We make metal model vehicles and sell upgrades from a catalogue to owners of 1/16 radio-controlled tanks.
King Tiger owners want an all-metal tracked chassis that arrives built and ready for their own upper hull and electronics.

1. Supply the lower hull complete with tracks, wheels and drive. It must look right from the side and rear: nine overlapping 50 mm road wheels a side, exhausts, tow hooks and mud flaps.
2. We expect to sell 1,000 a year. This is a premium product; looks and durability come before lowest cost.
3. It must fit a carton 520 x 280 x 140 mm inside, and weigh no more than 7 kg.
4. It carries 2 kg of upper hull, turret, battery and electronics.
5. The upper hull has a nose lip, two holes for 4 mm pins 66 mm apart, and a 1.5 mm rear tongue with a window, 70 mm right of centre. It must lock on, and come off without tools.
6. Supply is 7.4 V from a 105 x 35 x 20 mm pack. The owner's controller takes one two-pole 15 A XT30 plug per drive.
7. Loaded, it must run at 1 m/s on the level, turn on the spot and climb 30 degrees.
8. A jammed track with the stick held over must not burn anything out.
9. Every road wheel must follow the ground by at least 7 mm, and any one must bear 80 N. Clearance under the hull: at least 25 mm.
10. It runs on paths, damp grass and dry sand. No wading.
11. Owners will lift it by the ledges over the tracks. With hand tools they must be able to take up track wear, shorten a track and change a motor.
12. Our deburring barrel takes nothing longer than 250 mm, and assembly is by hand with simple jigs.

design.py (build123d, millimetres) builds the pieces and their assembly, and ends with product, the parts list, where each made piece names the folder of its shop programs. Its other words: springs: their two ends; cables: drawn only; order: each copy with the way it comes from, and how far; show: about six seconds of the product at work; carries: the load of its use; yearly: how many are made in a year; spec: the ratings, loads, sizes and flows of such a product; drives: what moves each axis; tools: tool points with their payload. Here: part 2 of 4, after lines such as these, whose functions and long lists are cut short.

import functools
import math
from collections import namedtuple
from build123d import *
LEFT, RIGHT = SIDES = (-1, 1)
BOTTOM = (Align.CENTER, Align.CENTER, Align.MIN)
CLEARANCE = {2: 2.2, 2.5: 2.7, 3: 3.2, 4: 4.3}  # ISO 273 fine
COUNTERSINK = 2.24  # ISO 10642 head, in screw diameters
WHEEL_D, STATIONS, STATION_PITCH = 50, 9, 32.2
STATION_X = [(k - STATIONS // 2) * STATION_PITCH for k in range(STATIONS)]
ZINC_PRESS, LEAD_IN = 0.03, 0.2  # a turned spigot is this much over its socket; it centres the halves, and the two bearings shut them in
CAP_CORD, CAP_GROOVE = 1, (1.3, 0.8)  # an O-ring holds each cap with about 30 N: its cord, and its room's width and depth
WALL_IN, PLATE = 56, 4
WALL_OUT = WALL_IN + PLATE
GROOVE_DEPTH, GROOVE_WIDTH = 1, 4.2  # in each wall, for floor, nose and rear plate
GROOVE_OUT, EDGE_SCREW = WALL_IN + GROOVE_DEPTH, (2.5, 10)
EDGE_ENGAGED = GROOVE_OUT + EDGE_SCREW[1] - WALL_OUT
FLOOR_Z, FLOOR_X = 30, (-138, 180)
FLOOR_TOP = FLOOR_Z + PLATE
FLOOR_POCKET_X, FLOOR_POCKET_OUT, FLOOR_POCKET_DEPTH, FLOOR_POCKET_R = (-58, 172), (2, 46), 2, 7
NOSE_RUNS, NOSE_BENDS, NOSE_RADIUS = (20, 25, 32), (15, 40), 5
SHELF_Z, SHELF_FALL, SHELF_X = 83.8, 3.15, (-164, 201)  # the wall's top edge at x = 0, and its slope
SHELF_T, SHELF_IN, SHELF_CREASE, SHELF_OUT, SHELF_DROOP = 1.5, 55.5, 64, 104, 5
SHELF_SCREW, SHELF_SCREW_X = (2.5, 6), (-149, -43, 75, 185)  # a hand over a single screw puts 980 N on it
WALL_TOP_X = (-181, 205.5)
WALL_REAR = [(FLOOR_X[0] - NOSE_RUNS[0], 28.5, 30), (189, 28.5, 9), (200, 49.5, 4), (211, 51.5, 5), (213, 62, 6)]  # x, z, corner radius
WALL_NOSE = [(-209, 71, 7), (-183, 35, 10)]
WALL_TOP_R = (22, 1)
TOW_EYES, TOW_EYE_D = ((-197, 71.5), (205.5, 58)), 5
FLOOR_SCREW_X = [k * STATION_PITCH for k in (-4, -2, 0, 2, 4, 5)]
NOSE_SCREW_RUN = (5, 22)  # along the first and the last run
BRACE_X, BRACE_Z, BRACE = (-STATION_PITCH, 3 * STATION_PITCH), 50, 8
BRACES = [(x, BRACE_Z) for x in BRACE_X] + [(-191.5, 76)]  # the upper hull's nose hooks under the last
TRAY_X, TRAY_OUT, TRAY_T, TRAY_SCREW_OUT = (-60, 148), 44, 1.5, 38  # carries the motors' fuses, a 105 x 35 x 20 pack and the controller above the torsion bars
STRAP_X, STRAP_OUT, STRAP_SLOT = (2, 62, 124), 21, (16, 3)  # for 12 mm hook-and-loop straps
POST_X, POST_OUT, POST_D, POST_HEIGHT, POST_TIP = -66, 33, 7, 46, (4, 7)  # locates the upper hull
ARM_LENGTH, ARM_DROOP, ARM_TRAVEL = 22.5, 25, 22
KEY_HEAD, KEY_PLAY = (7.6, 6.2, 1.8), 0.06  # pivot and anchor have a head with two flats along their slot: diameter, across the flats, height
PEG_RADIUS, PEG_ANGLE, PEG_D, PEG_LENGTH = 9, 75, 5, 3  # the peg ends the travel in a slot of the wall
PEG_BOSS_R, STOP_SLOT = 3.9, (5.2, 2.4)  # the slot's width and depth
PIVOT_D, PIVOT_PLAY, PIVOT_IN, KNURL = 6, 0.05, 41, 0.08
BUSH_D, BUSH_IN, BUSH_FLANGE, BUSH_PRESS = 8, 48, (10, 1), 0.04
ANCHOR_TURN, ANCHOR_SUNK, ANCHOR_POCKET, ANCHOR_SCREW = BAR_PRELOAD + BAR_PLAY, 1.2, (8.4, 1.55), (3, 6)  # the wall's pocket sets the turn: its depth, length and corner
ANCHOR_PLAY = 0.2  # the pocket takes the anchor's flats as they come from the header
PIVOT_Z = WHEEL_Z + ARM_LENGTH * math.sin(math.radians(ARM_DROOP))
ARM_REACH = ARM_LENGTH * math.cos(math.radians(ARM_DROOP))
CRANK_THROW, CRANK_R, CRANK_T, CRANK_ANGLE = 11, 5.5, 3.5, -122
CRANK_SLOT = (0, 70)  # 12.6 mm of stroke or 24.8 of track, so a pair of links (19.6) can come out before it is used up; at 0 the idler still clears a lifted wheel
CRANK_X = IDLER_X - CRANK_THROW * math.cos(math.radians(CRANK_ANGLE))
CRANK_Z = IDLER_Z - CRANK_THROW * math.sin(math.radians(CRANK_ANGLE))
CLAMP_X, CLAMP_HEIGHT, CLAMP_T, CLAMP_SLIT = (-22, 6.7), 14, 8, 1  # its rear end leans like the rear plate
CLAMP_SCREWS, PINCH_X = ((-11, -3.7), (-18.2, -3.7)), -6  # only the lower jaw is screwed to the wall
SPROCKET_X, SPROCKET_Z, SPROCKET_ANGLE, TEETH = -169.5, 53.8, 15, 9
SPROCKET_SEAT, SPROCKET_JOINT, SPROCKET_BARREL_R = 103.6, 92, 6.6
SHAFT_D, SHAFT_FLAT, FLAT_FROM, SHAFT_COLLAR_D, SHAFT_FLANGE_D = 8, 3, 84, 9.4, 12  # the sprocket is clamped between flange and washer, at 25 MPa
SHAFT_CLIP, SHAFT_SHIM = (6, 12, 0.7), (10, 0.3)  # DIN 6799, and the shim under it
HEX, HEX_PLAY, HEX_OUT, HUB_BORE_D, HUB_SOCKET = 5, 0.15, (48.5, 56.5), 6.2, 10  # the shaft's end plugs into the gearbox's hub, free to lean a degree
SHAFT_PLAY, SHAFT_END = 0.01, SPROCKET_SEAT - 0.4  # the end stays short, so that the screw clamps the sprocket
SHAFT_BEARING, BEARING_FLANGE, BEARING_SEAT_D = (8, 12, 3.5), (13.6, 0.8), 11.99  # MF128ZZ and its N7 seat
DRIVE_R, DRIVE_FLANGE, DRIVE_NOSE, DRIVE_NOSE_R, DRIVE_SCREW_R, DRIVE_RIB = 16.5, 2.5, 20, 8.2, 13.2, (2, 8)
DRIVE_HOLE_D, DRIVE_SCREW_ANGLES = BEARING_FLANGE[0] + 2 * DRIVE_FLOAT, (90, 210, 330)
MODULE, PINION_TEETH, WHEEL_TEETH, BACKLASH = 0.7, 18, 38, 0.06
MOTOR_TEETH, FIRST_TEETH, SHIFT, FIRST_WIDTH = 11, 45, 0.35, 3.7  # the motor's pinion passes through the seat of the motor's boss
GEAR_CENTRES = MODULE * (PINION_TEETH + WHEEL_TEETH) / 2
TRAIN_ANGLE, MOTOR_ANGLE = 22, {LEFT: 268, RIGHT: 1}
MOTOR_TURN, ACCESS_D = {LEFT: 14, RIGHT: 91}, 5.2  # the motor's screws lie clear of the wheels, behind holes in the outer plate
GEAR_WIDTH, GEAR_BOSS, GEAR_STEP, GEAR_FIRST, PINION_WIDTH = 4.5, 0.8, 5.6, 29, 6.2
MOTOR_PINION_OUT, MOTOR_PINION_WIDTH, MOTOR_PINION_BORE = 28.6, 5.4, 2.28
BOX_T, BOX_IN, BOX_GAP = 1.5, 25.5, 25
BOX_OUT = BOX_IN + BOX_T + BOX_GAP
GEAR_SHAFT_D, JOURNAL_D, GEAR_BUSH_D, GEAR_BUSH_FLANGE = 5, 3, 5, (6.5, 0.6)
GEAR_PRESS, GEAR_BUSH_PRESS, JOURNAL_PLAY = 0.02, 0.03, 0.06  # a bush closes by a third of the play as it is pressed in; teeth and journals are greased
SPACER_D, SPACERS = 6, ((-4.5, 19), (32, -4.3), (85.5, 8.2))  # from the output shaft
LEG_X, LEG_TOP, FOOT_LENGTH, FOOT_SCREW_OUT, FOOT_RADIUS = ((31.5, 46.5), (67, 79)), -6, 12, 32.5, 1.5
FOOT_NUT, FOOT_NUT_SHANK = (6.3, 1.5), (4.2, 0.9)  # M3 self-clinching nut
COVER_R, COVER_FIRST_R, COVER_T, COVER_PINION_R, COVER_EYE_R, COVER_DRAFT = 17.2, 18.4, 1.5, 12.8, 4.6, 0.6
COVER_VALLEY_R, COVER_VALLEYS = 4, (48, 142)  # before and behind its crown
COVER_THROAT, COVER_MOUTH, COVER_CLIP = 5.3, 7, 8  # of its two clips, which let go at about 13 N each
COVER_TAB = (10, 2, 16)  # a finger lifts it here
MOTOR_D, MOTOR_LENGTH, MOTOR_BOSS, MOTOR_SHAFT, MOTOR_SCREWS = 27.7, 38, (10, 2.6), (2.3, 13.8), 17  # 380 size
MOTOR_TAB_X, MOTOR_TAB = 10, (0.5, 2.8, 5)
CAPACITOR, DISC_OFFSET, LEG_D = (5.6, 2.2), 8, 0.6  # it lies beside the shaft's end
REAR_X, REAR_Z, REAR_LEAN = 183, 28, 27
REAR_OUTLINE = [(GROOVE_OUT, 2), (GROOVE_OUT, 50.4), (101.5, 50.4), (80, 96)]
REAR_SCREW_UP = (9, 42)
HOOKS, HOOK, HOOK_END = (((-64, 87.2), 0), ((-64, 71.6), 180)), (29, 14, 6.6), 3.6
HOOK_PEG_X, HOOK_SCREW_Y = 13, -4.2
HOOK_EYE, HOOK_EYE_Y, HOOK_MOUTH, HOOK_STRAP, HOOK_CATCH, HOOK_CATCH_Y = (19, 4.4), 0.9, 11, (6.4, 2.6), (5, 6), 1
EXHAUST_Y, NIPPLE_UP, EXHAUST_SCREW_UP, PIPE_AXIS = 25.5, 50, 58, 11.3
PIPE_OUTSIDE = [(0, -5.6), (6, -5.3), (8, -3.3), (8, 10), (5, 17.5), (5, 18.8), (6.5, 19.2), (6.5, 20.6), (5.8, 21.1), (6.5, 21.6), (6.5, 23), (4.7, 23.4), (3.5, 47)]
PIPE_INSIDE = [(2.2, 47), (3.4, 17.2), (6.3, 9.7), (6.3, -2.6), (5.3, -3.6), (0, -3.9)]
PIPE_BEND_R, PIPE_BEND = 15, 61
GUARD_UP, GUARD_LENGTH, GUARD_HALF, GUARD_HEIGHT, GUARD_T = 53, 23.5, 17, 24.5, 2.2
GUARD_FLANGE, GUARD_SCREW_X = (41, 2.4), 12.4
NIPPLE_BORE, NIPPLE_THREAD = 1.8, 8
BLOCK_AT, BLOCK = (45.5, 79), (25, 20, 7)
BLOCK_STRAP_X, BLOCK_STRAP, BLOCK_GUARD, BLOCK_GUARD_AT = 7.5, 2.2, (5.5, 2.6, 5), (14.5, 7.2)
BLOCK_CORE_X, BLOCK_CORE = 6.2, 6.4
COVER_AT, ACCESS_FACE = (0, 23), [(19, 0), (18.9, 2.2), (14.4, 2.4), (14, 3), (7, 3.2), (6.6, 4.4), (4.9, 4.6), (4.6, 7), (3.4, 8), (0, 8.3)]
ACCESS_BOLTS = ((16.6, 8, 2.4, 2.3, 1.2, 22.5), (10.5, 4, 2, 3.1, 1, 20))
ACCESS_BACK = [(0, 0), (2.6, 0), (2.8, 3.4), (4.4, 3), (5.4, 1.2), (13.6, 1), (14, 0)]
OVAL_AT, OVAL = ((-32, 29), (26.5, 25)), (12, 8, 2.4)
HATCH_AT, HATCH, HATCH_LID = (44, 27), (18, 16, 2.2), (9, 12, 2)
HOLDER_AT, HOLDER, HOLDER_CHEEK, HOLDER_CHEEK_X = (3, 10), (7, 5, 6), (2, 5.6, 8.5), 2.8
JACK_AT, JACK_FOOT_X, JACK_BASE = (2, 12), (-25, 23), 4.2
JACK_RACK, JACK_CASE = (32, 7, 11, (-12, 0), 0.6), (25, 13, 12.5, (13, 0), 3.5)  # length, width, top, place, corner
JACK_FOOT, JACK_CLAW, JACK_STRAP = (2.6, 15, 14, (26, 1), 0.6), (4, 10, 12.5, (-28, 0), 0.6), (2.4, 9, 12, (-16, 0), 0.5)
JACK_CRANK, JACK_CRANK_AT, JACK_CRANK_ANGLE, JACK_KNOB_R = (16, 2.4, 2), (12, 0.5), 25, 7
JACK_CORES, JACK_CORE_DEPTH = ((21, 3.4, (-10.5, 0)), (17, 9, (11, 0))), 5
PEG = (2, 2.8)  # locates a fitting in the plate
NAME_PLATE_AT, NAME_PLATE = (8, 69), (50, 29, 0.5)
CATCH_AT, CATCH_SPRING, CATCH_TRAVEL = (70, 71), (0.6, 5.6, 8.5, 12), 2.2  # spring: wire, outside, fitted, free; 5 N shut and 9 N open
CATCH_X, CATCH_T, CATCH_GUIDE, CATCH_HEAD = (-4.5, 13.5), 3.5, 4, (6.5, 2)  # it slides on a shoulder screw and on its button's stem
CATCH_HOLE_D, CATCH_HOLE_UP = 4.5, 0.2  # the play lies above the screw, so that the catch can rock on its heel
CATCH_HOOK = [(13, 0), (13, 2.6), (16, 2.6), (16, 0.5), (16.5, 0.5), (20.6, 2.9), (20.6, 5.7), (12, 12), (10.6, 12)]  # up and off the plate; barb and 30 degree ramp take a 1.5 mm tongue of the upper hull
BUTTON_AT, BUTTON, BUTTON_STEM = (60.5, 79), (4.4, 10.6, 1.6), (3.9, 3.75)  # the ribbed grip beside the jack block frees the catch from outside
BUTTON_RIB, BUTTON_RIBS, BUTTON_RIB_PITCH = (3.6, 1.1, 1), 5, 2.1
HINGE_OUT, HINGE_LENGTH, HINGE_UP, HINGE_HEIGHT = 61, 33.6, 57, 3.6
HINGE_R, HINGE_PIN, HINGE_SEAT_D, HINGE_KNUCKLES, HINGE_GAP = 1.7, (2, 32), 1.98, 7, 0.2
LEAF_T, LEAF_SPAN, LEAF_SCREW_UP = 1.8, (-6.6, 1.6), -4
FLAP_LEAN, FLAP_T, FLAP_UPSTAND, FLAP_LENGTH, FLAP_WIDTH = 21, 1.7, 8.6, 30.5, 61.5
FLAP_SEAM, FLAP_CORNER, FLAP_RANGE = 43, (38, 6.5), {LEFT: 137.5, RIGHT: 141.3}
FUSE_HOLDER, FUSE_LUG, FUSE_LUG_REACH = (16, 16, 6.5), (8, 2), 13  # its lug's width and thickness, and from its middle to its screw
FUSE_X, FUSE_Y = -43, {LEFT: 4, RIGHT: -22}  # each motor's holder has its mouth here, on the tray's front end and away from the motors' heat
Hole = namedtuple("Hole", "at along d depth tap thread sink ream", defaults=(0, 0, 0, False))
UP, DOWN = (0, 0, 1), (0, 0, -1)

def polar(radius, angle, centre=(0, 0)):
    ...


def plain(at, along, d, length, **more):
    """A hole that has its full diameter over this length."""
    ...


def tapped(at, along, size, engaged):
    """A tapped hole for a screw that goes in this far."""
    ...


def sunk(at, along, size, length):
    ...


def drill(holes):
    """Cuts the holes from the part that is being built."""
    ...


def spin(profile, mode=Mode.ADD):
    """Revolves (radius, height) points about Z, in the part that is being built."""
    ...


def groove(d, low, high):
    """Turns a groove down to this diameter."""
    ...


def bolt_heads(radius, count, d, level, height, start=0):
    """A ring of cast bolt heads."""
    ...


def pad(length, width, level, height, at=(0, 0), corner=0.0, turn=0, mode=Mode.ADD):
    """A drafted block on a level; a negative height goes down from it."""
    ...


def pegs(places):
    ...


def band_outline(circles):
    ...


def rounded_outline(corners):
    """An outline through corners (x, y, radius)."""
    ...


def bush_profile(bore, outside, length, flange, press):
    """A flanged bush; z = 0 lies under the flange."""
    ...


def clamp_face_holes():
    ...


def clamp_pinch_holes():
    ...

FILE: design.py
def make_crank_clamp():
    (front, rear), half = CLAMP_X, CLAMP_HEIGHT / 2
    lean = half * math.tan(math.radians(REAR_LEAN))
    with BuildPart() as clamp:
        with BuildSketch():
            Polygon((front, -half), (rear - lean, -half), (rear + lean, half), (front, half), align=None)
            Rectangle(-front, CLAMP_SLIT, align=(Align.MAX, Align.CENTER), mode=Mode.SUBTRACT)
        extrude(amount=CLAMP_T)
        drill(clamp_face_holes() + clamp_pinch_holes())
    return clamp.part


# ================================================================ hull
def pivot_x(side, station):
    """The arms trail on the left and lead on the right, so that the torsion bars pass each other."""
    return STATION_X[station] + side * ARM_REACH


def wall_top(x):
    return SHELF_Z - x * math.tan(math.radians(SHELF_FALL))


def on_rear_plate(up, height=0.0):
    return polar(height, -REAR_LEAN, polar(up, 90 - REAR_LEAN, (REAR_X, REAR_Z)))


def nose_line():
    """The corners of the nose plate's outer face, and the heading of each run."""
    points, headings = [(FLOOR_X[0], FLOOR_Z)], [180, 180 - NOSE_BENDS[0], 180 - sum(NOSE_BENDS)]
    for run, heading in zip(NOSE_RUNS, headings):
        points.append(polar(run, heading, points[-1]))
    return points, headings


def nose_screws():
    points, headings = nose_line()
    return [polar(PLATE / 2, headings[k] - 90, polar(run, headings[k], points[k])) for k, run in zip((0, 2), NOSE_SCREW_RUN)]


def edge_screws():
    """Where M2.5 screws pass through a wall into the edges of floor, nose and rear plate."""
    return [(x, FLOOR_Z + PLATE / 2) for x in FLOOR_SCREW_X] + nose_screws() + [on_rear_plate(up, -PLATE / 2) for up in REAR_SCREW_UP]


def wall_screws():
    """Where M3 screws pass through a wall into the braces and the crank clamp."""
    return BRACES + [(CRANK_X + x, CRANK_Z + z) for x, z in CLAMP_SCREWS]


def drive_screws():
    return [polar(DRIVE_SCREW_R, a, (SPROCKET_X, SPROCKET_Z)) for a in DRIVE_SCREW_ANGLES]


def shelf_screws():
    return [polar(x, -SHELF_FALL, (0, SHELF_Z)) for x in SHELF_SCREW_X]


def wall_outline():
    top = [(x, wall_top(x), r) for x, r in zip(WALL_TOP_X, WALL_TOP_R)]
    return rounded_outline(WALL_REAR + top[::-1] + WALL_NOSE)


def wall_face_holes(side):
    """A wall is drawn as seen from the left; these holes are made from its outer face."""
    outer, inward = (PLATE, DOWN) if side == LEFT else (0, UP)
    holes = [plain((pivot_x(side, k), PIVOT_Z, outer), inward, BUSH_D, PLATE, sink=BUSH_D + 2 * LEAD_IN, ream=True) for k in range(STATIONS)]
    holes += [plain((CRANK_X, CRANK_Z, outer), inward, PIVOT_D, PLATE, sink=PIVOT_D + 2 * LEAD_IN, ream=True)]
    holes += [plain((*at, outer), inward, TOW_EYE_D, PLATE) for at in TOW_EYES]
    holes += [sunk((*at, outer), inward, 3, PLATE) for at in wall_screws() + [(pivot_x(-side, k), PIVOT_Z) for k in range(STATIONS)]]
    holes += [sunk((*at, outer), inward, 2.5, PLATE) for at in edge_screws()]
    return holes + [tapped((*at, outer), inward, 2.5, PLATE) for at in drive_screws()]


def wall_edge_holes():
    return [tapped((*at, PLATE / 2), (*polar(1, -90 - SHELF_FALL), 0), SHELF_SCREW[0], SHELF_SCREW[1] - SHELF_T) for at in shelf_screws()]


def stop_slot_outlines(side):
    """The slots that the stop pegs swing in: those of the arms, then the crank's."""
    play = math.degrees((STOP_SLOT[0] - PEG_D) / 2 / PEG_RADIUS)
    first = PEG_ANGLE - ARM_DROOP if side == LEFT else 180 - (PEG_ANGLE - ARM_DROOP + ARM_TRAVEL)
    swings = [((pivot_x(side, k), PIVOT_Z), first, ARM_TRAVEL) for k in range(STATIONS)]
    swings.append(((CRANK_X, CRANK_Z), CRANK_ANGLE + 180 + CRANK_SLOT[0], CRANK_SLOT[1] - CRANK_SLOT[0]))
    return [SlotArc(CenterArc(centre, PEG_RADIUS, start + play, sweep - 2 * play).edge(), STOP_SLOT[0]) for centre, start, sweep in swings]


def groove_outlines():
    """The groove that takes floor and nose plate, and the rear plate's, which runs out at both ends."""
    points, headings = nose_line()
    corners = [polar(PLATE / 2 / math.cos(math.radians(bend / 2)), heading - bend / 2 - 90, at) for at, heading, bend in zip(points[1:], headings, (*NOSE_BENDS, 0))]
    with BuildSketch() as front:
        with BuildLine():
            FilletPolyline((FLOOR_X[1], FLOOR_Z + PLATE / 2), *corners, radius=NOSE_RADIUS + PLATE / 2)
            offset(amount=GROOVE_WIDTH / 2)
        make_face()
    height = REAR_OUTLINE[1][1]
    with BuildSketch() as rear, Locations(on_rear_plate(height / 2, -PLATE / 2)):
        SlotCenterToCenter(height + PLATE, GROOVE_WIDTH, 90 - REAR_LEAN)
    return [front.sketch, rear.sketch]


def anchor_pockets(side):
    """They key the anchors of the other side's bars, turned to the preload."""
    length, corner = ANCHOR_POCKET
    return [Pos(pivot_x(-side, k), PIVOT_Z) * RectangleRounded(length, KEY_HEAD[1] + ANCHOR_PLAY, corner, 90 - side * ANCHOR_TURN) for k in range(STATIONS)]


def make_wall(side):
    recesses = ((stop_slot_outlines(side), STOP_SLOT[1], side == LEFT), (groove_outlines(), GROOVE_DEPTH, side == RIGHT), (anchor_pockets(side), ANCHOR_SUNK, side == RIGHT))
    with BuildPart() as wall:
        with BuildSketch():
            add(wall_outline())
            with Locations((SPROCKET_X, SPROCKET_Z)):
                Circle(DRIVE_HOLE_D / 2, mode=Mode.SUBTRACT)
        extrude(amount=PLATE)
        for outlines, depth, on_top in recesses:
            for outline in outlines:
                extrude(outline.moved(Pos(0, 0, (PLATE - depth) * on_top)), depth, dir=UP, mode=Mode.SUBTRACT)
        drill(wall_face_holes(side) + wall_edge_holes())
    return wall.part


def make_left_wall():
    return make_wall(LEFT)


def make_right_wall():
    return make_wall(RIGHT)


def foot_screws():
    return [(SPROCKET_X + sum(leg) / 2, side * FOOT_SCREW_OUT) for side in SIDES for leg in LEG_X]


def floor_face_holes():
    return [sunk((x, y, 0), UP, 3, PLATE) for x, y in foot_screws() + [(POST_X, side * POST_OUT) for side in SIDES]]


def floor_edge_holes():
    return [tapped((x, side * GROOVE_OUT, PLATE / 2), (0, -side, 0), EDGE_SCREW[0], EDGE_ENGAGED) for x in FLOOR_SCREW_X for side in SIDES]


def floor_outline():
    with BuildSketch() as plan:
        with Locations((sum(FLOOR_X) / 2, 0)):
            RectangleRounded(FLOOR_X[1] - FLOOR_X[0], 2 * GROOVE_OUT, 0.5)
    return plan.sketch


def floor_pockets():
    with BuildSketch(Plane.XY.offset(PLATE)) as plan:
        with Locations(*[(sum(FLOOR_POCKET_X) / 2, side * sum(FLOOR_POCKET_OUT) / 2) for side in SIDES]):
            RectangleRounded(FLOOR_POCKET_X[1] - FLOOR_POCKET_X[0], FLOOR_POCKET_OUT[1] - FLOOR_POCKET_OUT[0], FLOOR_POCKET_R)
    return plan.sketch


def make_floor():
    with BuildPart() as floor:
        extrude(floor_outline(), PLATE)
        extrude(floor_pockets(), -FLOOR_POCKET_DEPTH, mode=Mode.SUBTRACT)
        drill(floor_face_holes() + floor_edge_holes())
    return floor.part


def nose_holes():
    return [tapped((x - FLOOR_X[0], side * GROOVE_OUT, z - FLOOR_Z), (0, -side, 0), EDGE_SCREW[0], EDGE_ENGAGED) for x, z in nose_screws() for side in SIDES]


def bent_section(points, thickness, radius):
    """The section of a bent strip whose outer face passes these corners; the metal lies to the right of their direction."""
    with BuildSketch() as plan:
        with BuildLine():
            FilletPolyline(*points, radius=radius + thickness)
            offset(amount=thickness, side=Side.RIGHT)
        make_face()
    return plan.sketch


def make_nose():
    with BuildPart() as nose:
        with BuildSketch(Plane.XZ):
            add(bent_section([(x - FLOOR_X[0], z - FLOOR_Z) for x, z in nose_line()[0]], PLATE, NOSE_RADIUS))
        extrude(amount=GROOVE_OUT, both=True)
        drill(nose_holes())
    return nose.part


def shelf_holes(side):
    return [plain((x, side * (WALL_IN + PLATE / 2), SHELF_T), DOWN, CLEARANCE[SHELF_SCREW[0]], SHELF_T) for x in SHELF_SCREW_X]


def make_right_shelf():
    edge = polar(SHELF_OUT - SHELF_CREASE, -SHELF_DROOP, (SHELF_CREASE, SHELF_T))
    with BuildPart() as shelf:
        with BuildSketch(Plane.YZ.offset(SHELF_X[0])):
            add(bent_section([(SHELF_IN, SHELF_T), (SHELF_CREASE, SHELF_T), edge], SHELF_T, SHELF_T))
        extrude(amount=SHELF_X[1] - SHELF_X[0], dir=(1, 0, 0))
        drill(shelf_holes(RIGHT))
    return shelf.part


def make_left_shelf():
    with BuildPart() as shelf:
        add(make_right_shelf())
        mirror(about=Plane.XZ, mode=Mode.REPLACE)
    return shelf.part


def brace_holes():
    return [tapped((0, 0, way * WALL_IN), (0, 0, -way), 3, 10 - PLATE) for way in (-1, 1)] + [tapped((0, BRACE / 2, way * TRAY_SCREW_OUT), (0, -1, 0), 3, BRACE) for way in (-1, 1)]


def make_brace():
    with BuildPart() as brace:
        Box(BRACE, BRACE, 2 * WALL_IN)
        drill(brace_holes())
    return brace.part


def tray_screws():
    return [(x, side * TRAY_SCREW_OUT) for side in SIDES for x in BRACE_X]


def fuse_screws():
    return [(FUSE_X - FUSE_HOLDER[0] / 2, FUSE_Y[side] - FUSE_LUG_REACH) for side in SIDES]


def fuse_nut_holes():
    return [plain((*at, TRAY_T), DOWN, FOOT_NUT_SHANK[0], TRAY_T) for at in fuse_screws()]


def tray_outline():
    with BuildSketch() as plan:
        with Locations((sum(TRAY_X) / 2, 0)):
            RectangleRounded(TRAY_X[1] - TRAY_X[0], 2 * TRAY_OUT, 5)
        with Locations(*[(x, side * STRAP_OUT) for x in STRAP_X for side in SIDES]):
            SlotOverall(*STRAP_SLOT, mode=Mode.SUBTRACT)
    return plan.sketch


def make_battery_tray():
    with BuildPart() as tray:
        extrude(tray_outline(), TRAY_T)
        drill([plain((*at, TRAY_T), DOWN, CLEARANCE[3], TRAY_T) for at in tray_screws()] + fuse_nut_holes())
    return tray.part


def post_profile():
    r, tip, top = POST_D / 2, POST_TIP[0] / 2, POST_HEIGHT + POST_TIP[1]
    return [(0, top), (tip - 0.8, top), (tip, top - 1.5), (tip, POST_HEIGHT), (r, POST_HEIGHT - 1), (r, 0), (0, 0)]


def post_holes():
    return [tapped((0, 0, 0), UP, 3, 10 - PLATE)]


def make_hull_post():
    with BuildPart() as post:
        spin(post_profile())
        drill(post_holes())
    return post.part


# ================================================================ gearbox; places are taken from the output shaft
def gear_centre(k):
    """0 is the output shaft, 3 the shaft next to the motor."""
    return polar(k * GEAR_CENTRES, TRAIN_ANGLE)


def motor_centre(side):
    return polar(GEAR_CENTRES, MOTOR_ANGLE[side], gear_centre(3))


def motor_screws(side):
    return [polar(way * MOTOR_SCREWS / 2, MOTOR_TURN[side], motor_centre(side)) for way in (-1, 1)]


def gear_plane(k):
    """Where the wheel on shaft k begins."""
    return GEAR_FIRST + (3 - k) * GEAR_STEP


def tip_radius(teeth, shift=0):
    return MODULE * (teeth / 2 + 1 + shift)

def gear_outline(teeth, shift=0):
    """Involute teeth of 20 degrees, one of them on +X."""
    pressure = math.radians(20)
    pitch_r, tip, root = MODULE * teeth / 2, tip_radius(teeth, shift), MODULE * (teeth / 2 - 1.25 + shift)
    base, involute = pitch_r * math.cos(pressure), lambda a: math.tan(a) - a
    half = lambda r: math.degrees((math.pi / 2 + 2 * shift * math.tan(pressure)) / teeth - BACKLASH / 4 / pitch_r + involute(pressure) - involute(math.acos(min(base / r, 1))))
    low = root + 0.25 * MODULE
    middle = (max(base, low) + tip) / 2
    with BuildSketch() as plan:
        with BuildLine():
            for a in (360 * k / teeth for k in range(teeth)):
                flank = lambda way, at=a: [polar(r, at + way * half(r)) for r in (low, middle, tip)]
                ThreePointArc(*flank(-1))
                Line(flank(-1)[2], flank(1)[2])
                ThreePointArc(*flank(1))
                ThreePointArc(flank(1)[0], polar(root, a + 180 / teeth), flank(-1, a + 360 / teeth)[0])
        make_face()
    return plan.sketch


def gear_bore(d, low, high):
    return [(0, low), (d / 2 + LEAD_IN, low), (d / 2, low + LEAD_IN), (d / 2, high - LEAD_IN), (d / 2 + LEAD_IN, high), (0, high)]


def make_gear_wheel(teeth=WHEEL_TEETH, shift=0, width=GEAR_WIDTH):
    with BuildPart() as wheel:
        extrude(gear_outline(teeth, shift), width, dir=UP)
        Cylinder(SHAFT_COLLAR_D / 2, width + GEAR_BOSS, align=BOTTOM)
        spin(gear_bore(SHAFT_D, 0, width + GEAR_BOSS), Mode.SUBTRACT)
    return wheel.part


def make_first_wheel():
    """The wheel that the motor drives."""
    return make_gear_wheel(FIRST_TEETH, -SHIFT, FIRST_WIDTH)


def make_pinion():
    length, hub = GEAR_WIDTH + GEAR_BOSS, (SHAFT_D + GEAR_PRESS) / 2
    with BuildPart() as pinion:
        extrude(gear_outline(PINION_TEETH), -PINION_WIDTH, dir=UP)
        spin([(0, 0), (hub, 0), (hub, length - 0.3), (hub - 0.3, length), (0, length)])
        spin(gear_bore(GEAR_SHAFT_D, -PINION_WIDTH, length), Mode.SUBTRACT)
    return pinion.part


def make_motor_pinion():
    with BuildPart() as pinion:
        extrude(gear_outline(MOTOR_TEETH, SHIFT), MOTOR_PINION_WIDTH, dir=UP)
        Cylinder(MOTOR_PINION_BORE / 2, MOTOR_PINION_WIDTH, align=BOTTOM, mode=Mode.SUBTRACT)
        chamfer(pinion.edges().filter_by(GeomType.CIRCLE).filter_by(lambda e: e.is_closed).sort_by(Axis.Z)[-1], LEAD_IN)
    return pinion.part


def gear_shaft_profile():
    """z = 0 is midway between the plates."""
    r, journal = (GEAR_SHAFT_D + GEAR_PRESS) / 2, (JOURNAL_D - JOURNAL_PLAY) / 2
    shoulder, end = BOX_GAP / 2 - GEAR_BUSH_FLANGE[1] - 0.1, BOX_GAP / 2 + BOX_T
    half = [(0, end), (journal - 0.3, end), (journal, end - 0.3), (journal, shoulder), (r - 0.3, shoulder), (r, shoulder - 0.3)]
    return half + [(x, -z) for x, z in reversed(half)]


def make_gear_shaft():
    with BuildPart() as shaft:
        spin(gear_shaft_profile())
    return shaft.part


def make_gear_bush():
    with BuildPart() as bush:
        spin(bush_profile(JOURNAL_D, GEAR_BUSH_D, BOX_T, GEAR_BUSH_FLANGE, GEAR_BUSH_PRESS))
    return bush.part


def output_hub_profile(stock=0):
    """z is the distance from the hull's centre plane. Wheel and bearings slide over the journals; only the wheel's seat is tight."""
    r, slide, collar = (SHAFT_D + GEAR_PRESS) / 2 + stock, (SHAFT_D - SHAFT_PLAY) / 2 + stock, SHAFT_COLLAR_D / 2
    start, seat, lead = BOX_IN + BOX_T + BEARING_FLANGE[1], gear_plane(0) + GEAR_WIDTH + GEAR_BOSS, 0.3 + stock
    inner_end, outer_end = start - SHAFT_BEARING[2], BOX_OUT - BEARING_FLANGE[1] + SHAFT_BEARING[2]
    return [(0, outer_end), (slide - lead, outer_end), (slide, outer_end - lead), (slide, seat), (r, seat - 0.3), (r, gear_plane(0)),
            (collar, gear_plane(0)), (collar, start), (slide, start), (slide, inner_end + lead), (slide - lead, inner_end), (0, inner_end)]


def output_hub_holes():
    """The pilot of the hexagon socket, and the wider hole behind it."""
    (_, outer_end), *_, (_, inner_end) = output_hub_profile()
    return [plain((0, 0, outer_end), DOWN, HEX + HEX_PLAY - 0.05, HUB_SOCKET + 1, sink=HUB_BORE_D), plain((0, 0, inner_end), UP, HUB_BORE_D, outer_end - inner_end - HUB_SOCKET)]


def hexagon(across_flats):
    with BuildSketch() as plan:
        RegularPolygon(across_flats / 2, 6, major_radius=False)
    return plan.sketch


def make_output_hub():
    """The gearbox's hollow last shaft. It ends inside the wall, so that the gearbox lifts out once the output shaft is drawn."""
    profile, socket = output_hub_profile(), hexagon(HEX + HEX_PLAY)
    with BuildPart() as hub:
        spin(profile)
        drill(output_hub_holes())
        extrude(socket, profile[0][1], mode=Mode.SUBTRACT)
    return hub.part


def shaft_groove():
    top = WALL_OUT - BEARING_FLANGE[1] - SHAFT_SHIM[1] - 0.1
    return top - SHAFT_CLIP[2] - 0.05, top


def output_shaft_profile(stock=0):
    """z is the distance from the hull's centre plane. The collar bears on the outer bearing, and the sprocket on the flange."""
    r, collar, flange, stub = (SHAFT_D - SHAFT_PLAY) / 2 + stock, SHAFT_COLLAR_D / 2, SHAFT_FLANGE_D / 2, HUB_BORE_D / 2
    start, lead, (tip, root) = WALL_OUT + DRIVE_NOSE + BEARING_FLANGE[1], 0.4 + stock, HEX_OUT
    return [(0, SHAFT_END), (r - lead, SHAFT_END), (r, SHAFT_END - lead), (r, FLAT_FROM), (flange, FLAT_FROM), (flange, start + 0.5), (collar, start + 0.5), (collar, start),
            (r, start), (r, root + lead), (r - lead, root), (stub, root), (stub, tip + 1), (stub - 1, tip), (0, tip)]


def output_shaft_holes():
    return [tapped((0, 0, SHAFT_END), DOWN, 3, 7)]


def make_output_shaft():
    tip, root = HEX_OUT
    with BuildPart() as shaft:
        spin(output_shaft_profile())
        groove(SHAFT_CLIP[0], *shaft_groove())
        with BuildSketch(Plane.XY.offset(tip)):
            Circle(SHAFT_D / 2)
            add(hexagon(HEX), mode=Mode.SUBTRACT)
        extrude(amount=root - tip, mode=Mode.SUBTRACT)
        with Locations((SHAFT_FLAT - 0.01, 0, FLAT_FROM)):
            Box(SHAFT_D, SHAFT_D, SPROCKET_SEAT - FLAT_FROM, align=(Align.MIN, Align.CENTER, Align.MIN), mode=Mode.SUBTRACT)
        drill(output_shaft_holes())
    return shaft.part


def cover_humps():
    """The upper outline of cover and plates, over the motor's pinion and the first two wheels."""
    behind, before = (polar(COVER_FIRST_R + COVER_VALLEY_R + 0.2, angle, gear_centre(3)) for angle in COVER_VALLEYS)
    return [(*motor_centre(RIGHT), COVER_PINION_R), (*behind, -COVER_VALLEY_R), (*gear_centre(3), COVER_FIRST_R), (*before, -COVER_VALLEY_R), (*gear_centre(2), COVER_R)]


def box_outline():
    front, low, rear = SPACERS
    return band_outline([(*front, 5), (0, 0, 9.5), (LEG_X[1][1] + 2, low[1], 4.3), (*rear, 5), *cover_humps()])


def box_holes(side=None):
    """The holes of a gearbox plate; the inner one of a side takes that side's motor, and the outer one lets a key through to the screws of either."""
    through = lambda at, d, **more: plain((*at, BOX_T), DOWN, d, BOX_T, **more)
    holes = [through((0, 0), BEARING_SEAT_D, ream=True)] + [through(gear_centre(k), GEAR_BUSH_D, ream=True) for k in (1, 2, 3)]
    holes += [through(at, CLEARANCE[3]) for at in SPACERS]
    if side:
        holes += [through(motor_centre(side), MOTOR_BOSS[0], ream=True)] + [through(at, CLEARANCE[2.5]) for at in motor_screws(side)]
    else:
        holes += [through(at, ACCESS_D) for each in SIDES for at in motor_screws(each)]
    return holes


def make_outer_plate():
    with BuildPart() as plate:
        extrude(box_outline(), BOX_T, dir=UP)
        drill(box_holes())
    return plate.part


def foot_holes(side):
    height = BOX_T / 2 + side * (BOX_IN + BOX_T / 2 - FOOT_SCREW_OUT)
    return [plain((sum(leg) / 2, FLOOR_TOP - SPROCKET_Z, height), (0, 1, 0), FOOT_NUT_SHANK[0], BOX_T) for leg in LEG_X]


def make_inner_plate(side):
    """Two legs reach down between the torsion bars, and their feet turn outboard, under the gears."""
    sole, back = FLOOR_TOP - SPROCKET_Z, BOX_T * (side == RIGHT)
    corners = [(LEG_TOP, back), (sole, back), (sole, back - side * FOOT_LENGTH)]
    with BuildPart() as plate:
        extrude(box_outline(), BOX_T, dir=UP)
        for start, end in LEG_X:
            with BuildSketch(Plane.YZ.offset(start)):
                add(bent_section(corners[::-side], BOX_T, FOOT_RADIUS))
            extrude(amount=end - start, dir=(1, 0, 0))
        drill(box_holes(side) + foot_holes(side))
    return plate.part


def make_left_motor_plate():
    return make_inner_plate(LEFT)


def make_right_motor_plate():
    return make_inner_plate(RIGHT)


def make_gear_cover():
    """A hood over the train. It lies between the plates and clips on two spacers, so that it lifts off for greasing."""
    (front, _, rear), humps = SPACERS, cover_humps()
    ends = [polar(COVER_EYE_R - 0.9, angle, at) for at, angle in ((rear, 95), (front, 30))]
    half = BOX_GAP / 2 - 0.1
    band = [(*ends[0], COVER_T / 2), *humps, (*ends[1], COVER_T / 2), *[(x, y, COVER_T - r) for x, y, r in reversed(humps)]]
    middle, rim = (band_outline([(x, y, r - thinner) for x, y, r in band]) for thinner in (0, half * math.tan(math.radians(COVER_DRAFT))))
    with BuildPart() as cover:
        loft([middle, rim.moved(Pos(0, 0, half))], ruled=True)
        with Locations(front, rear):
            Cone(COVER_EYE_R, COVER_EYE_R - 0.05, COVER_CLIP / 2, align=BOTTOM)
            Cone(SPACER_D / 2 + 0.05, SPACER_D / 2 + 0.2, half, align=BOTTOM, mode=Mode.SUBTRACT)
        pad(*COVER_TAB[:2], 0, COVER_TAB[2] / 2, polar(COVER_PINION_R + (COVER_TAB[0] - COVER_T) / 2, 0, motor_centre(RIGHT)), 0.6)
        with BuildSketch() as mouths:
            with Locations(front, rear):
                side = [(COVER_THROAT / 2, 0), (COVER_THROAT / 2, -1.9), (COVER_MOUTH / 2, -COVER_EYE_R - 0.1)]
                Polygon(*[(-x, y) for x, y in side], *reversed(side), align=None)
        extrude(mouths.sketch, half, dir=UP, taper=-COVER_DRAFT, mode=Mode.SUBTRACT)
        mirror(about=Plane.XY)
    return cover.part


# ================================================================ rear plate and its fittings; z = 0 is the plate's outer face
def fitted(at, turn, places):
    return [polar(math.hypot(*p), math.degrees(math.atan2(p[1], p[0])) + turn, at) for p in places]


HOOK_PEGS = ((-HOOK_PEG_X, 0), (HOOK_PEG_X, 0))
BLOCK_PEGS, ACCESS_PEGS, OVAL_PEGS, HATCH_PEGS = ((0, -7.5), (0, 7.5)), ((0, 16.5),), ((-3, 0), (3, 0)), ((-6, 0), (6, 0))
GUARD_SCREWS = ((-GUARD_SCREW_X, -4), (GUARD_SCREW_X, -4))
KNUCKLE = HINGE_LENGTH / HINGE_KNUCKLES
LEAF_SCREWS = ((-2 * KNUCKLE, LEAF_SCREW_UP), (2 * KNUCKLE, LEAF_SCREW_UP))
LEAF_PEGS = ((KNUCKLE, LEAF_SCREW_UP),)


def leaf_at(side):
    return side * (HINGE_OUT + HINGE_LENGTH / 2), HINGE_UP


def fitting_screws():
    """Where M2 screws pass through the rear plate from inside."""
    places = [p for at, turn in HOOKS for p in fitted(at, turn, [(0, HOOK_SCREW_Y)])] + [BLOCK_AT, COVER_AT] + fitted(JACK_AT, 0, [(x, 0) for x in JACK_FOOT_X])
    return places + [p for side in SIDES for p in fitted((side * EXHAUST_Y, GUARD_UP), 0, GUARD_SCREWS)]


def leaf_screws():
    return [p for side in SIDES for p in fitted(leaf_at(side), 0, LEAF_SCREWS)]


def rear_outline():
    corners = REAR_OUTLINE + [(-x, y) for x, y in reversed(REAR_OUTLINE)]
    with BuildSketch() as plan:
        add(rounded_outline([(x, y, 0.5) for x, y in corners]))
        with Locations(*[(side * (GROOVE_OUT + 1), REAR_OUTLINE[1][1] - 0.6) for side in SIDES]):  # relief for the wall's corner
            Circle(1.7, mode=Mode.SUBTRACT)
    return plan.sketch


def rear_face_holes():
    peg_places = [p for at, turn in HOOKS for p in fitted(at, turn, HOOK_PEGS)] + [p for at in OVAL_AT for p in fitted(at, 0, OVAL_PEGS)]
    peg_places += fitted(BLOCK_AT, 0, BLOCK_PEGS) + fitted(COVER_AT, 0, ACCESS_PEGS) + fitted(HATCH_AT, 0, HATCH_PEGS) + [p for side in SIDES for p in fitted(leaf_at(side), 0, LEAF_PEGS)]
    holes = [plain((*at, -PLATE), UP, PEG[0], PLATE) for at in peg_places] + [plain((*at, -PLATE), UP, CLEARANCE[2], PLATE) for at in fitting_screws()]
    holes += [sunk((side * EXHAUST_Y, EXHAUST_SCREW_UP, -PLATE), UP, 2, PLATE) for side in SIDES]
    holes += [plain((side * EXHAUST_Y, NIPPLE_UP, -PLATE), UP, CLEARANCE[4], PLATE) for side in SIDES] + [plain((*BUTTON_AT, -PLATE), UP, CLEARANCE[4], PLATE)]
    return holes + [tapped((*at, -PLATE), UP, 2, PLATE) for at in leaf_screws()] + [tapped((*CATCH_AT, -PLATE), UP, 3, PLATE)]


def rear_edge_holes():
    return [tapped((side * GROOVE_OUT, up, -PLATE / 2), (-side, 0, 0), EDGE_SCREW[0], EDGE_ENGAGED) for up in REAR_SCREW_UP for side in SIDES]


def make_rear_plate():
    with BuildPart() as plate:
        extrude(rear_outline(), PLATE, dir=DOWN)
        drill(rear_face_holes() + rear_edge_holes())
    return plate.part


def screw_holes(places):
    return [tapped((x, y, 0), UP, 2, 8 - PLATE) for x, y in places]


def make_tow_hook(stock=0):
    length, width, height = HOOK
    with BuildPart() as hook:
        pad(length, width, 0, height, corner=width / 2 - 1)
        with BuildSketch(Plane.XZ):  # thinner toward both ends
            with BuildLine():
                Polyline((length / 2, HOOK_END), (length / 2, 2 * height), (-length / 2, 2 * height), (-length / 2, HOOK_END))
                ThreePointArc((-length / 2, HOOK_END), (0, height - 0.1), (length / 2, HOOK_END))
            make_face()
        extrude(amount=width, both=True, mode=Mode.SUBTRACT)
        pad(*HOOK_EYE, height, -height, (0, HOOK_EYE_Y), 1.6, mode=Mode.SUBTRACT)
        pad(HOOK_MOUTH, width / 2, height, -height, (0, width / 3), mode=Mode.SUBTRACT)
        for way in (-1, 1):  # straps over the two ends
            pad(*HOOK_STRAP, 0, HOOK_END + 1.8, (way * (HOOK_PEG_X - 0.2), 0))
        pad(*HOOK_CATCH, 0, height - 1.2, (0, HOOK_CATCH_Y))  # the holder's catch
        pad(2, 3, height - 1.2, -2.5, (0, HOOK_CATCH_Y + 0.4), mode=Mode.SUBTRACT)
        pegs(HOOK_PEGS)
        if not stock:
            drill(screw_holes([(0, HOOK_SCREW_Y)]))
    return hook.part


def guard_arch(inset, up):
    half, top = GUARD_HALF - inset, GUARD_HEIGHT - inset
    with BuildSketch(Plane.XZ.offset(-up)) as section:
        with BuildLine():
            Polyline((1 - half, top - half + 2), (-half, 0), (half, 0), (half - 1, top - half + 2))
            ThreePointArc((half - 1, top - half + 2), (0, top), (1 - half, top - half + 2))
        make_face()
    return section.sketch


def make_exhaust_guard(stock=0):
    end = GUARD_LENGTH / 2
    with BuildPart() as room:
        loft([guard_arch(GUARD_T + 2.4, 1.6 - end), guard_arch(GUARD_T, 4 - end), guard_arch(GUARD_T, end - 4), guard_arch(GUARD_T + 1.2, end + 1)], ruled=True)
        pad(3 * GUARD_HALF, 2 * GUARD_LENGTH, 0, GUARD_HEIGHT, (0, end + 2), mode=Mode.INTERSECT)
        for x, y in GUARD_SCREWS:  # ribs for the screws
            with Locations((x + math.copysign(0.4, x), y)):
                Cone(2.9, 3.7, GUARD_HEIGHT, align=BOTTOM, mode=Mode.SUBTRACT)
    with BuildPart() as guard:
        loft([guard_arch(3, -end - 0.5), guard_arch(0, 3 - end), guard_arch(0, end - 4), guard_arch(1.6, end + 0.5)], ruled=True)
        pad(3 * GUARD_HALF, GUARD_LENGTH, 0, GUARD_HEIGHT + 1, mode=Mode.INTERSECT)
        pad(GUARD_FLANGE[0], GUARD_LENGTH - 0.2, 0, GUARD_FLANGE[1], corner=3)
        with Locations((0, 0, GUARD_FLANGE[1] - 0.3)), GridLocations(GUARD_FLANGE[0] - 4, end - 2.8, 2, 3):
            Cone(1.6, 1, 1.9, align=BOTTOM)
        add(room.part, mode=Mode.SUBTRACT)
        if not stock:
            drill(screw_holes(GUARD_SCREWS))
    return guard.part


def pipe_half(way, outside=PIPE_OUTSIDE, inside=PIPE_INSIDE):
    """Half of the pipe, cut along its centre line: toward the plate (-1) or away from it (1). y = 0 is the nipple's axis."""
    top = outside[-1][1]
    with BuildSketch(Plane.XY.offset(PIPE_AXIS)) as section:
        Polygon(*outside, *inside, align=None)
    revolve(section.sketch, Axis((0, 0, PIPE_AXIS), (0, -way, 0)), 180)
    with BuildSketch(Plane.XZ.offset(-top)) as mouth:
        with Locations((0, PIPE_AXIS)):
            Circle(outside[-1][0])
            if inside[0][0]:
                Circle(inside[0][0], mode=Mode.SUBTRACT)
            Rectangle(20, 20, align=(Align.CENTER, Align.MAX if way > 0 else Align.MIN), mode=Mode.SUBTRACT)
    revolve(mouth.sketch, Axis((0, top, PIPE_AXIS + PIPE_BEND_R), (1, 0, 0)), PIPE_BEND)


def front_pipe_holes():
    return [Hole((0, 0, 0), UP, 3.3, PIPE_AXIS - 3, 4, PIPE_AXIS - 5), plain((0, EXHAUST_SCREW_UP - NIPPLE_UP, 0), UP, CLEARANCE[2], PIPE_AXIS)]


def make_front_pipe(stock=0):
    screw = EXHAUST_SCREW_UP - NIPPLE_UP
    with BuildPart() as pipe:
        pipe_half(-1)
        Cone(3.3, 3.5, PIPE_AXIS - 6.4, align=BOTTOM)
        with Locations((0, screw)):
            Cone(2.4, 2.55, PIPE_AXIS - 6.6, align=BOTTOM)
        with Locations((0, screw, PIPE_AXIS - 7)):
            Cone(2.4, 2.1, 7, align=BOTTOM)
        if not stock:
            drill(front_pipe_holes())
    return pipe.part


def rear_pipe_holes():
    return [tapped((0, EXHAUST_SCREW_UP - NIPPLE_UP, PIPE_AXIS), UP, 2, 20 - PLATE - PIPE_AXIS)]


def make_rear_pipe(stock=0):
    with BuildPart() as pipe:
        pipe_half(1)
        with Locations((0, EXHAUST_SCREW_UP - NIPPLE_UP, PIPE_AXIS)):
            Cone(2.1, 2.4, 7, align=BOTTOM)
        if not stock:
            drill(rear_pipe_holes())
    return pipe.part


def nipple_profile():
    """z = 0 is the shoulder that bears on the plate; the hose goes on the far end."""
    return [(0, -NIPPLE_THREAD), (1.5, -NIPPLE_THREAD), (2, 0.5 - NIPPLE_THREAD), (2, -2), (1.5, -1.5), (1.5, 0), (3, 0), (3, 2.5), (2, 2.5), (2, 9), (2.8, 9), (2.8, 10.5), (1.8, 13), (0, 13)]


def make_smoke_nipple():
    with BuildPart() as nipple:
        spin(nipple_profile())
        Cylinder(NIPPLE_BORE / 2, 30, mode=Mode.SUBTRACT)
    return nipple.part


def make_jack_block(stock=0):
    length, width, height = BLOCK
    with BuildPart() as block:
        pad(length, width, 0, height, corner=0.8)
        for way in (-1, 1):  # straps
            pad(BLOCK_STRAP, width + 1.4, 0, height + 0.6, (way * BLOCK_STRAP_X, 0))
            pad(BLOCK_CORE, width - 4, 0, height - 2, (way * BLOCK_CORE_X, 0), 1, mode=Mode.SUBTRACT)
            pad(*BLOCK_GUARD[:2], 0, BLOCK_GUARD[2], (BLOCK_GUARD_AT[0], way * BLOCK_GUARD_AT[1]))  # the lugs that guard the catch's button
        pegs(BLOCK_PEGS)
        if not stock:
            drill(screw_holes([(0, 0)]))
    return block.part


def make_access_cover(stock=0):
    with BuildPart() as cover:
        spin(ACCESS_FACE + ACCESS_BACK)
        for ring in ACCESS_BOLTS:
            bolt_heads(*ring)
        pegs(ACCESS_PEGS)
        if not stock:
            drill(screw_holes([(0, 0)]))
    return cover.part


def make_oval_cover():
    with BuildPart() as cover:
        pad(*OVAL[:2], 0, OVAL[2], corner=OVAL[1] / 2 - 0.2)
        bolt_heads(OVAL[0] / 2 - 2.2, 2, 2.4, OVAL[2], 1.6)
        pegs(OVAL_PEGS)
    return cover.part


def make_hatch():
    length, width, height = HATCH
    with BuildPart() as hatch:
        pad(length, width, 0, height, corner=1.5)
        pad(*HATCH_LID[:2], height, HATCH_LID[2], corner=4)
        with Locations((0, 0, height - 0.2)), GridLocations(length - 4, width - 4, 2, 2):
            Cone(1.2, 0.9, 1.5, align=BOTTOM)
        pad(*HOLDER[:2], 0, HOLDER[2], HOLDER_AT, 1)  # shackle holder
        for way in (-1, 1):
            pad(*HOLDER_CHEEK[:2], 0, HOLDER_CHEEK[2], (HOLDER_AT[0] + way * HOLDER_CHEEK_X, HOLDER_AT[1]))
        pegs(HATCH_PEGS)
    return hatch.part


def make_jack(stock=0):
    with BuildPart() as jack:
        for length, width, top, at, corner in (JACK_RACK, JACK_CASE, JACK_FOOT, JACK_CLAW, JACK_STRAP):
            pad(length, width, JACK_BASE, top - JACK_BASE, at, corner)
        pad(*JACK_CRANK[:2], JACK_CASE[2], JACK_CRANK[2], JACK_CRANK_AT, 1, JACK_CRANK_ANGLE)
        with Locations((*JACK_CRANK_AT, JACK_CASE[2])), PolarLocations(JACK_KNOB_R, 2, JACK_CRANK_ANGLE):
            Cone(2, 1.7, 3.4, align=BOTTOM)
        for length, width, at in JACK_CORES:  # cored from behind
            pad(length, width, JACK_BASE, JACK_CORE_DEPTH, at, 1, mode=Mode.SUBTRACT)
        with Locations(*[(x, 0) for x in JACK_FOOT_X]):
            Cone(2.4, 2.6, JACK_BASE, align=BOTTOM)
        if not stock:
            drill(screw_holes([(x, 0) for x in JACK_FOOT_X]))
    return jack.part


def name_plate_outline():
    with BuildSketch() as plan:
        RectangleRounded(*NAME_PLATE[:2], 1)
    return plan.sketch


def make_name_plate():
    with BuildPart() as plate:
        extrude(name_plate_outline(), NAME_PLATE[2])
    return plate.part


def catch_section():
    """Up the slope from the screw, and off the plate."""
    return [(CATCH_X[0], 0), *CATCH_HOOK, (CATCH_HOOK[-1][0], CATCH_T), (CATCH_X[0], CATCH_T)]


def catch_holes():
    return [plain((0, CATCH_HOLE_UP, 0), UP, CATCH_HOLE_D, CATCH_T), plain((CATCH_AT[0] - BUTTON_AT[0], BUTTON_AT[1] - CATCH_AT[1], 0), UP, CLEARANCE[2], CATCH_T)]


def make_hull_catch():
    """A sprung hook. The upper hull's tongue comes down the plate and rocks it on its heel by the ramp, until the barb drops into the tongue's window."""
    with BuildPart() as catch:
        with BuildSketch(Plane.YZ.offset(CATCH_X[0])):
            Polygon(*catch_section(), align=None)
        extrude(amount=CATCH_X[1] - CATCH_X[0], dir=(1, 0, 0))
        drill(catch_holes())
    return catch.part


def button_holes():
    return [tapped((0, 0, -CATCH_TRAVEL - PLATE), UP, 2, 8 - CATCH_T)]


def make_catch_button(stock=0):
    """z = 0 is the underside of its head."""
    with BuildPart() as button:
        pad(*BUTTON[:2], 0, BUTTON[2], corner=0.6)
        for k in range(BUTTON_RIBS):
            pad(*BUTTON_RIB[:2], BUTTON[2], BUTTON_RIB[2], (0, (k - BUTTON_RIBS // 2) * BUTTON_RIB_PITCH))
        with Locations((0, 0, -CATCH_TRAVEL - PLATE)):
            Cone(BUTTON_STEM[1] / 2, BUTTON_STEM[0] / 2, CATCH_TRAVEL + PLATE, align=BOTTOM)
        if not stock:
            drill(button_holes())
    return button.part


def make_catch_spring():
    wire, outside, length, _ = CATCH_SPRING
    with BuildPart() as spring:
        Cylinder(outside / 2, length, align=BOTTOM)
        Cylinder(outside / 2 - wire, length, align=BOTTOM, mode=Mode.SUBTRACT)
    return spring.part


# ================================================================ mud flaps
def leaf_holes():
    pin = [Hole((way * HINGE_LENGTH / 2, 0, HINGE_HEIGHT), (-way, 0, 0), HINGE_SEAT_D, HINGE_LENGTH / 2 + 2.5, ream=True) for way in (-1, 1)]
    return pin + [sunk((x, y, LEAF_T), DOWN, 2, LEAF_T) for x, y in LEAF_SCREWS]


def make_hinge_leaf(stock=0):
    with BuildPart() as leaf:
        with BuildSketch():
            with Locations((0, sum(LEAF_SPAN) / 2 + 0.2)):
                Rectangle(HINGE_LENGTH, LEAF_SPAN[1] - LEAF_SPAN[0] + 0.4)
        extrude(amount=LEAF_T)
        for k in range(0, HINGE_KNUCKLES, 2):
            with BuildSketch(Plane.YZ.offset((k + 0.5) * KNUCKLE - HINGE_LENGTH / 2)):
                add(band_outline([(0, HINGE_HEIGHT, HINGE_R), (0.1 - HINGE_R, LEAF_T - 0.5, 0.2), (HINGE_R - 0.1, LEAF_T - 0.5, 0.2)]))
            extrude(amount=KNUCKLE / 2, both=True)
        with BuildSketch(Plane.XZ):  # draft on the ends
            Trapezoid(HINGE_LENGTH, LEAF_T, 89, align=(Align.CENTER, Align.MIN))
            with GridLocations(2 * KNUCKLE, 1, HINGE_KNUCKLES // 2 + 1, 1):
                Trapezoid(KNUCKLE, 2 * HINGE_HEIGHT, 89, align=(Align.CENTER, Align.MIN))
        extrude(amount=HINGE_LENGTH, both=True, mode=Mode.INTERSECT)
        pegs(LEAF_PEGS)
        if not stock:
            drill(leaf_holes())
    return leaf.part


def on_upstand(run, depth):
    """A place in the flap's section, down the upstand from the hinge's axis and in from its outer face; the panel lies level."""
    slope = REAR_LEAN + FLAP_LEAN
    return polar(depth, slope - 90, polar(run, slope + 180))


def flap_heel():
    """Where the backs of upstand and panel meet."""
    return on_upstand(FLAP_UPSTAND + FLAP_T * math.tan(math.radians(REAR_LEAN + FLAP_LEAN) / 2), FLAP_T)


def flap_holes(side):
    return [Hole((side * x, 0, 0), (side * way, 0, 0), HINGE_PIN[0] + 0.1, HINGE_LENGTH / 2 + 1) for x, way in ((0, 1), (HINGE_LENGTH, -1))]


def make_right_flap(stock=0):
    (knee_y, face), heel = on_upstand(FLAP_UPSTAND, 0), flap_heel()
    end = knee_y - FLAP_LENGTH
    with BuildPart() as flap:
        with BuildSketch(Plane.XY.offset(face - FLAP_T)):
            Polygon((0.4, heel[0]), (0.4, end), (FLAP_WIDTH, end), (FLAP_WIDTH - 1.5, knee_y - FLAP_CORNER[1]), (FLAP_CORNER[0], heel[0]), align=None)
        extrude(amount=FLAP_T, dir=UP)
        with BuildSketch(Plane.YZ.offset(0.4)):
            Polygon(on_upstand(HINGE_R + 0.4, HINGE_HEIGHT - LEAF_T), heel, (knee_y, face), on_upstand(4.6, 0), on_upstand(3.4, -1.1), on_upstand(HINGE_R + 0.4, -1.1), align=None)
        extrude(amount=HINGE_LENGTH - 0.4, dir=(1, 0, 0))
        for k in range(1, HINGE_KNUCKLES, 2):
            with BuildSketch(Plane.YZ.offset((k + 0.5) * KNUCKLE)):
                Circle(HINGE_R)
                Polygon(on_upstand(0, HINGE_R - 0.1), on_upstand(HINGE_R + 0.4, HINGE_HEIGHT - LEAF_T), on_upstand(3, -0.8), on_upstand(0, -0.8), align=None)
            extrude(amount=KNUCKLE / 2 - HINGE_GAP, both=True)
        for x in (2.2, HINGE_LENGTH - 2):  # two ribs that run out down the panel
            with BuildSketch(Plane.XZ.offset(-knee_y - 2.4)) as root:
                with Locations((x, face - 0.3)):
                    Trapezoid(3.4, 3, 68, align=(Align.CENTER, Align.MIN))
            with BuildSketch(Plane.XZ.offset(-end - 4)) as tail:
                with Locations((x, face - 0.3)):
                    Trapezoid(1.2, 0.45, 68, align=(Align.CENTER, Align.MIN))
            loft([root.sketch, tail.sketch], ruled=True)
        pad(1.2, FLAP_LENGTH - 5, face, 0.5, (FLAP_SEAM, knee_y - FLAP_LENGTH / 2 - 1.2))  # seam of the outer wing, with its rivets and latch
        with Locations((FLAP_SEAM, knee_y - FLAP_LENGTH / 2 - 1.2, face - 0.1)), GridLocations(3, 2.7, 2, 9):
            Cone(0.5, 0.3, 0.5, align=BOTTOM)
        pad(4, 2.2, face, 0.7, (FLAP_SEAM + 4.4, knee_y - FLAP_LENGTH / 2))
        if not stock:
            drill(flap_holes(RIGHT))
    return flap.part


def make_left_flap(stock=0):
    with BuildPart() as flap:
        add(make_right_flap(stock))
        mirror(about=Plane.YZ, mode=Mode.REPLACE)
    return flap.part


# ================================================================ bought parts
def make_screw(standard, d, length):
    head_d, head = {"ISO7380": (1.9 * d, 0.55 * d), "ISO7045": (2 * d, 0.8 * d), "ISO4762": (5.5 * d / 3, d), "ISO10642": (COUNTERSINK * d, 0)}[standard]
    r, big, lead = d / 2, head_d / 2, 0.12 * d
    crown = {"ISO7380": [(big, 0), (big, 0.08 * d), (0.86 * d, 0.23 * d), (0.4 * d, head)], "ISO7045": [(big, 0), (big, 0.36 * d), (0.6 * d, head)],
             "ISO4762": [(big, 0), (big, 0.9 * d), (big - 0.1 * d, head)], "ISO10642": [(big, 0)]}[standard]
    with BuildPart() as screw:
        spin([(0, -length), (r - lead, -length), (r, lead - length), (r, r - big if standard == "ISO10642" else 0), *crown, (0, head)])
        with BuildSketch(Plane.XY.offset(head)):
            if standard == "ISO7045":
                Rectangle(d, 0.25 * d)
                Rectangle(0.25 * d, d)
            else:
                RegularPolygon(0.33 * d if standard != "ISO4762" else 0.42 * d, 6, major_radius=False)
        extrude(amount=-0.4 * d, mode=Mode.SUBTRACT)
    return screw.part

def make_shoulder_screw():
    """z = 0 is its shoulder."""
    r, (head_d, head), top = CATCH_GUIDE / 2 - 0.01, CATCH_HEAD, CATCH_T + CATCH_SPRING[2]
    with BuildPart() as screw:
        spin([(0, -PLATE), (1.2, -PLATE), (1.5, 0.3 - PLATE), (1.5, 0), (r, 0), (r, top), (head_d / 2, top), (head_d / 2, top + head - 0.4), (head_d / 2 - 0.4, top + head), (0, top + head)])
        with BuildSketch(Plane.XY.offset(top + head)):
            RegularPolygon(1, 6, major_radius=False)
        extrude(amount=-1.5, mode=Mode.SUBTRACT)
    return screw.part


def make_o_ring(seat_d):
    """As it lies in its cap's groove."""
    with BuildPart() as ring:
        Torus((seat_d - CAP_GROOVE[1]) / 2, CAP_CORD / 2)
    return ring.part


def make_ring(bore, outside, height):
    with BuildPart() as ring:
        Cylinder(outside / 2, height, align=BOTTOM)
        Cylinder(bore / 2, height, align=BOTTOM, mode=Mode.SUBTRACT)
    return ring.part


def make_inner_ring(bearing):
    return make_ring(bearing[0], bearing[0] + 0.3 * (bearing[1] - bearing[0]), bearing[2])


def make_outer_ring(bearing, flange=None):
    """With its balls and shields."""
    bore, outside, width = bearing
    inner, r = bore / 2 + 0.15 * (outside - bore) + 0.05, outside / 2
    rim = [(r, width - flange[1]), (flange[0] / 2, width - flange[1]), (flange[0] / 2, width)] if flange else [(r, width)]
    with BuildPart() as ring:
        spin([(inner, 0.2), (r - 0.5, 0.2), (r - 0.5, 0), (r, 0), *rim, (r - 0.5, width), (r - 0.5, width - 0.2), (inner, width - 0.2)])
    return ring.part


def make_clinch_nut():
    (body, height), (shank, depth) = FOOT_NUT, FOOT_NUT_SHANK
    with BuildPart() as nut:
        spin([(3 / 2, height), (body / 2, height), (body / 2, 0), (shank / 2, 0), (shank / 2, -depth), (3 / 2, -depth)])
    return nut.part


def make_e_clip(groove, outside, thickness):
    with BuildPart() as clip:
        with BuildSketch():
            Circle(outside / 2)
            Circle(groove / 2, mode=Mode.SUBTRACT)
            Rectangle(outside, 0.84 * groove, align=(Align.MIN, Align.CENTER), mode=Mode.SUBTRACT)
            with Locations(polar(groove / 2, 115), polar(groove / 2, -115)):
                Circle(0.275 * groove, mode=Mode.SUBTRACT)
        extrude(amount=thickness)
    return clip.part


def make_dowel(d, length):
    with BuildPart() as dowel:
        Cylinder(d / 2, length, align=BOTTOM)
        chamfer(dowel.edges().filter_by(GeomType.CIRCLE), d / 10)
    return dowel.part


def make_motor():
    """Can and end bell; the shaft points along +z from the face at z = 0."""
    r, boss, bore = MOTOR_D / 2, MOTOR_BOSS[0] / 2 - 0.02, MOTOR_SHAFT[0] / 2 + 0.02
    with BuildPart() as motor:
        spin([(bore, MOTOR_BOSS[1]), (boss, MOTOR_BOSS[1]), (boss, 0), (r - 1, 0), (r, -1), (r, 4 - MOTOR_LENGTH), (r - 0.4, 4 - MOTOR_LENGTH), (r - 0.4, -MOTOR_LENGTH),
              (boss, -MOTOR_LENGTH), (boss, -MOTOR_LENGTH - 2), (bore, -MOTOR_LENGTH - 2)])
        with Locations((0, 0, -MOTOR_LENGTH - MOTOR_TAB[2])), GridLocations(2 * MOTOR_TAB_X, 1, 2, 1):
            Box(*MOTOR_TAB, align=BOTTOM)
        with Locations((0, 0, 9 - MOTOR_LENGTH)), GridLocations(MOTOR_D, 1, 2, 1):  # vents
            Box(3, 9, 3, mode=Mode.SUBTRACT)
        with Locations((0, 0, -3.5)), GridLocations(MOTOR_SCREWS, 1, 2, 1):
            Cylinder(2.5 / 2, 3.5, align=BOTTOM, mode=Mode.SUBTRACT)
    return motor.part


def make_motor_shaft():
    r, end = MOTOR_SHAFT[0] / 2, -MOTOR_LENGTH - 2.05
    with BuildPart() as shaft:
        spin([(0, MOTOR_SHAFT[1]), (r, MOTOR_SHAFT[1]), (r, MOTOR_BOSS[1] + 0.4), (2, MOTOR_BOSS[1] + 0.4), (2, MOTOR_BOSS[1] + 0.05), (r, MOTOR_BOSS[1] + 0.05), (r, end), (2, end), (2, end - 0.4), (0, end - 0.4)])
    return shaft.part


def make_disc_part(d, thickness, leg_x, tabs):
    """A disc with two legs beside the motor's shaft; the legs named in tabs are bent to lie across the motor's tabs."""
    with BuildPart() as part:
        with Locations((0, DISC_OFFSET, 0)):
            Cylinder(d / 2, thickness)
            Cylinder(LEG_D / 2 + 0.05, 2 * (leg_x + LEG_D), rotation=(0, 90, 0))
        with Locations(*[(way * leg_x, (DISC_OFFSET - MOTOR_TAB[1] / 2) / 2, 0) for way in tabs]):
            Cylinder(LEG_D / 2, DISC_OFFSET + MOTOR_TAB[1] / 2, rotation=(90, 0, 0))
    return part.part
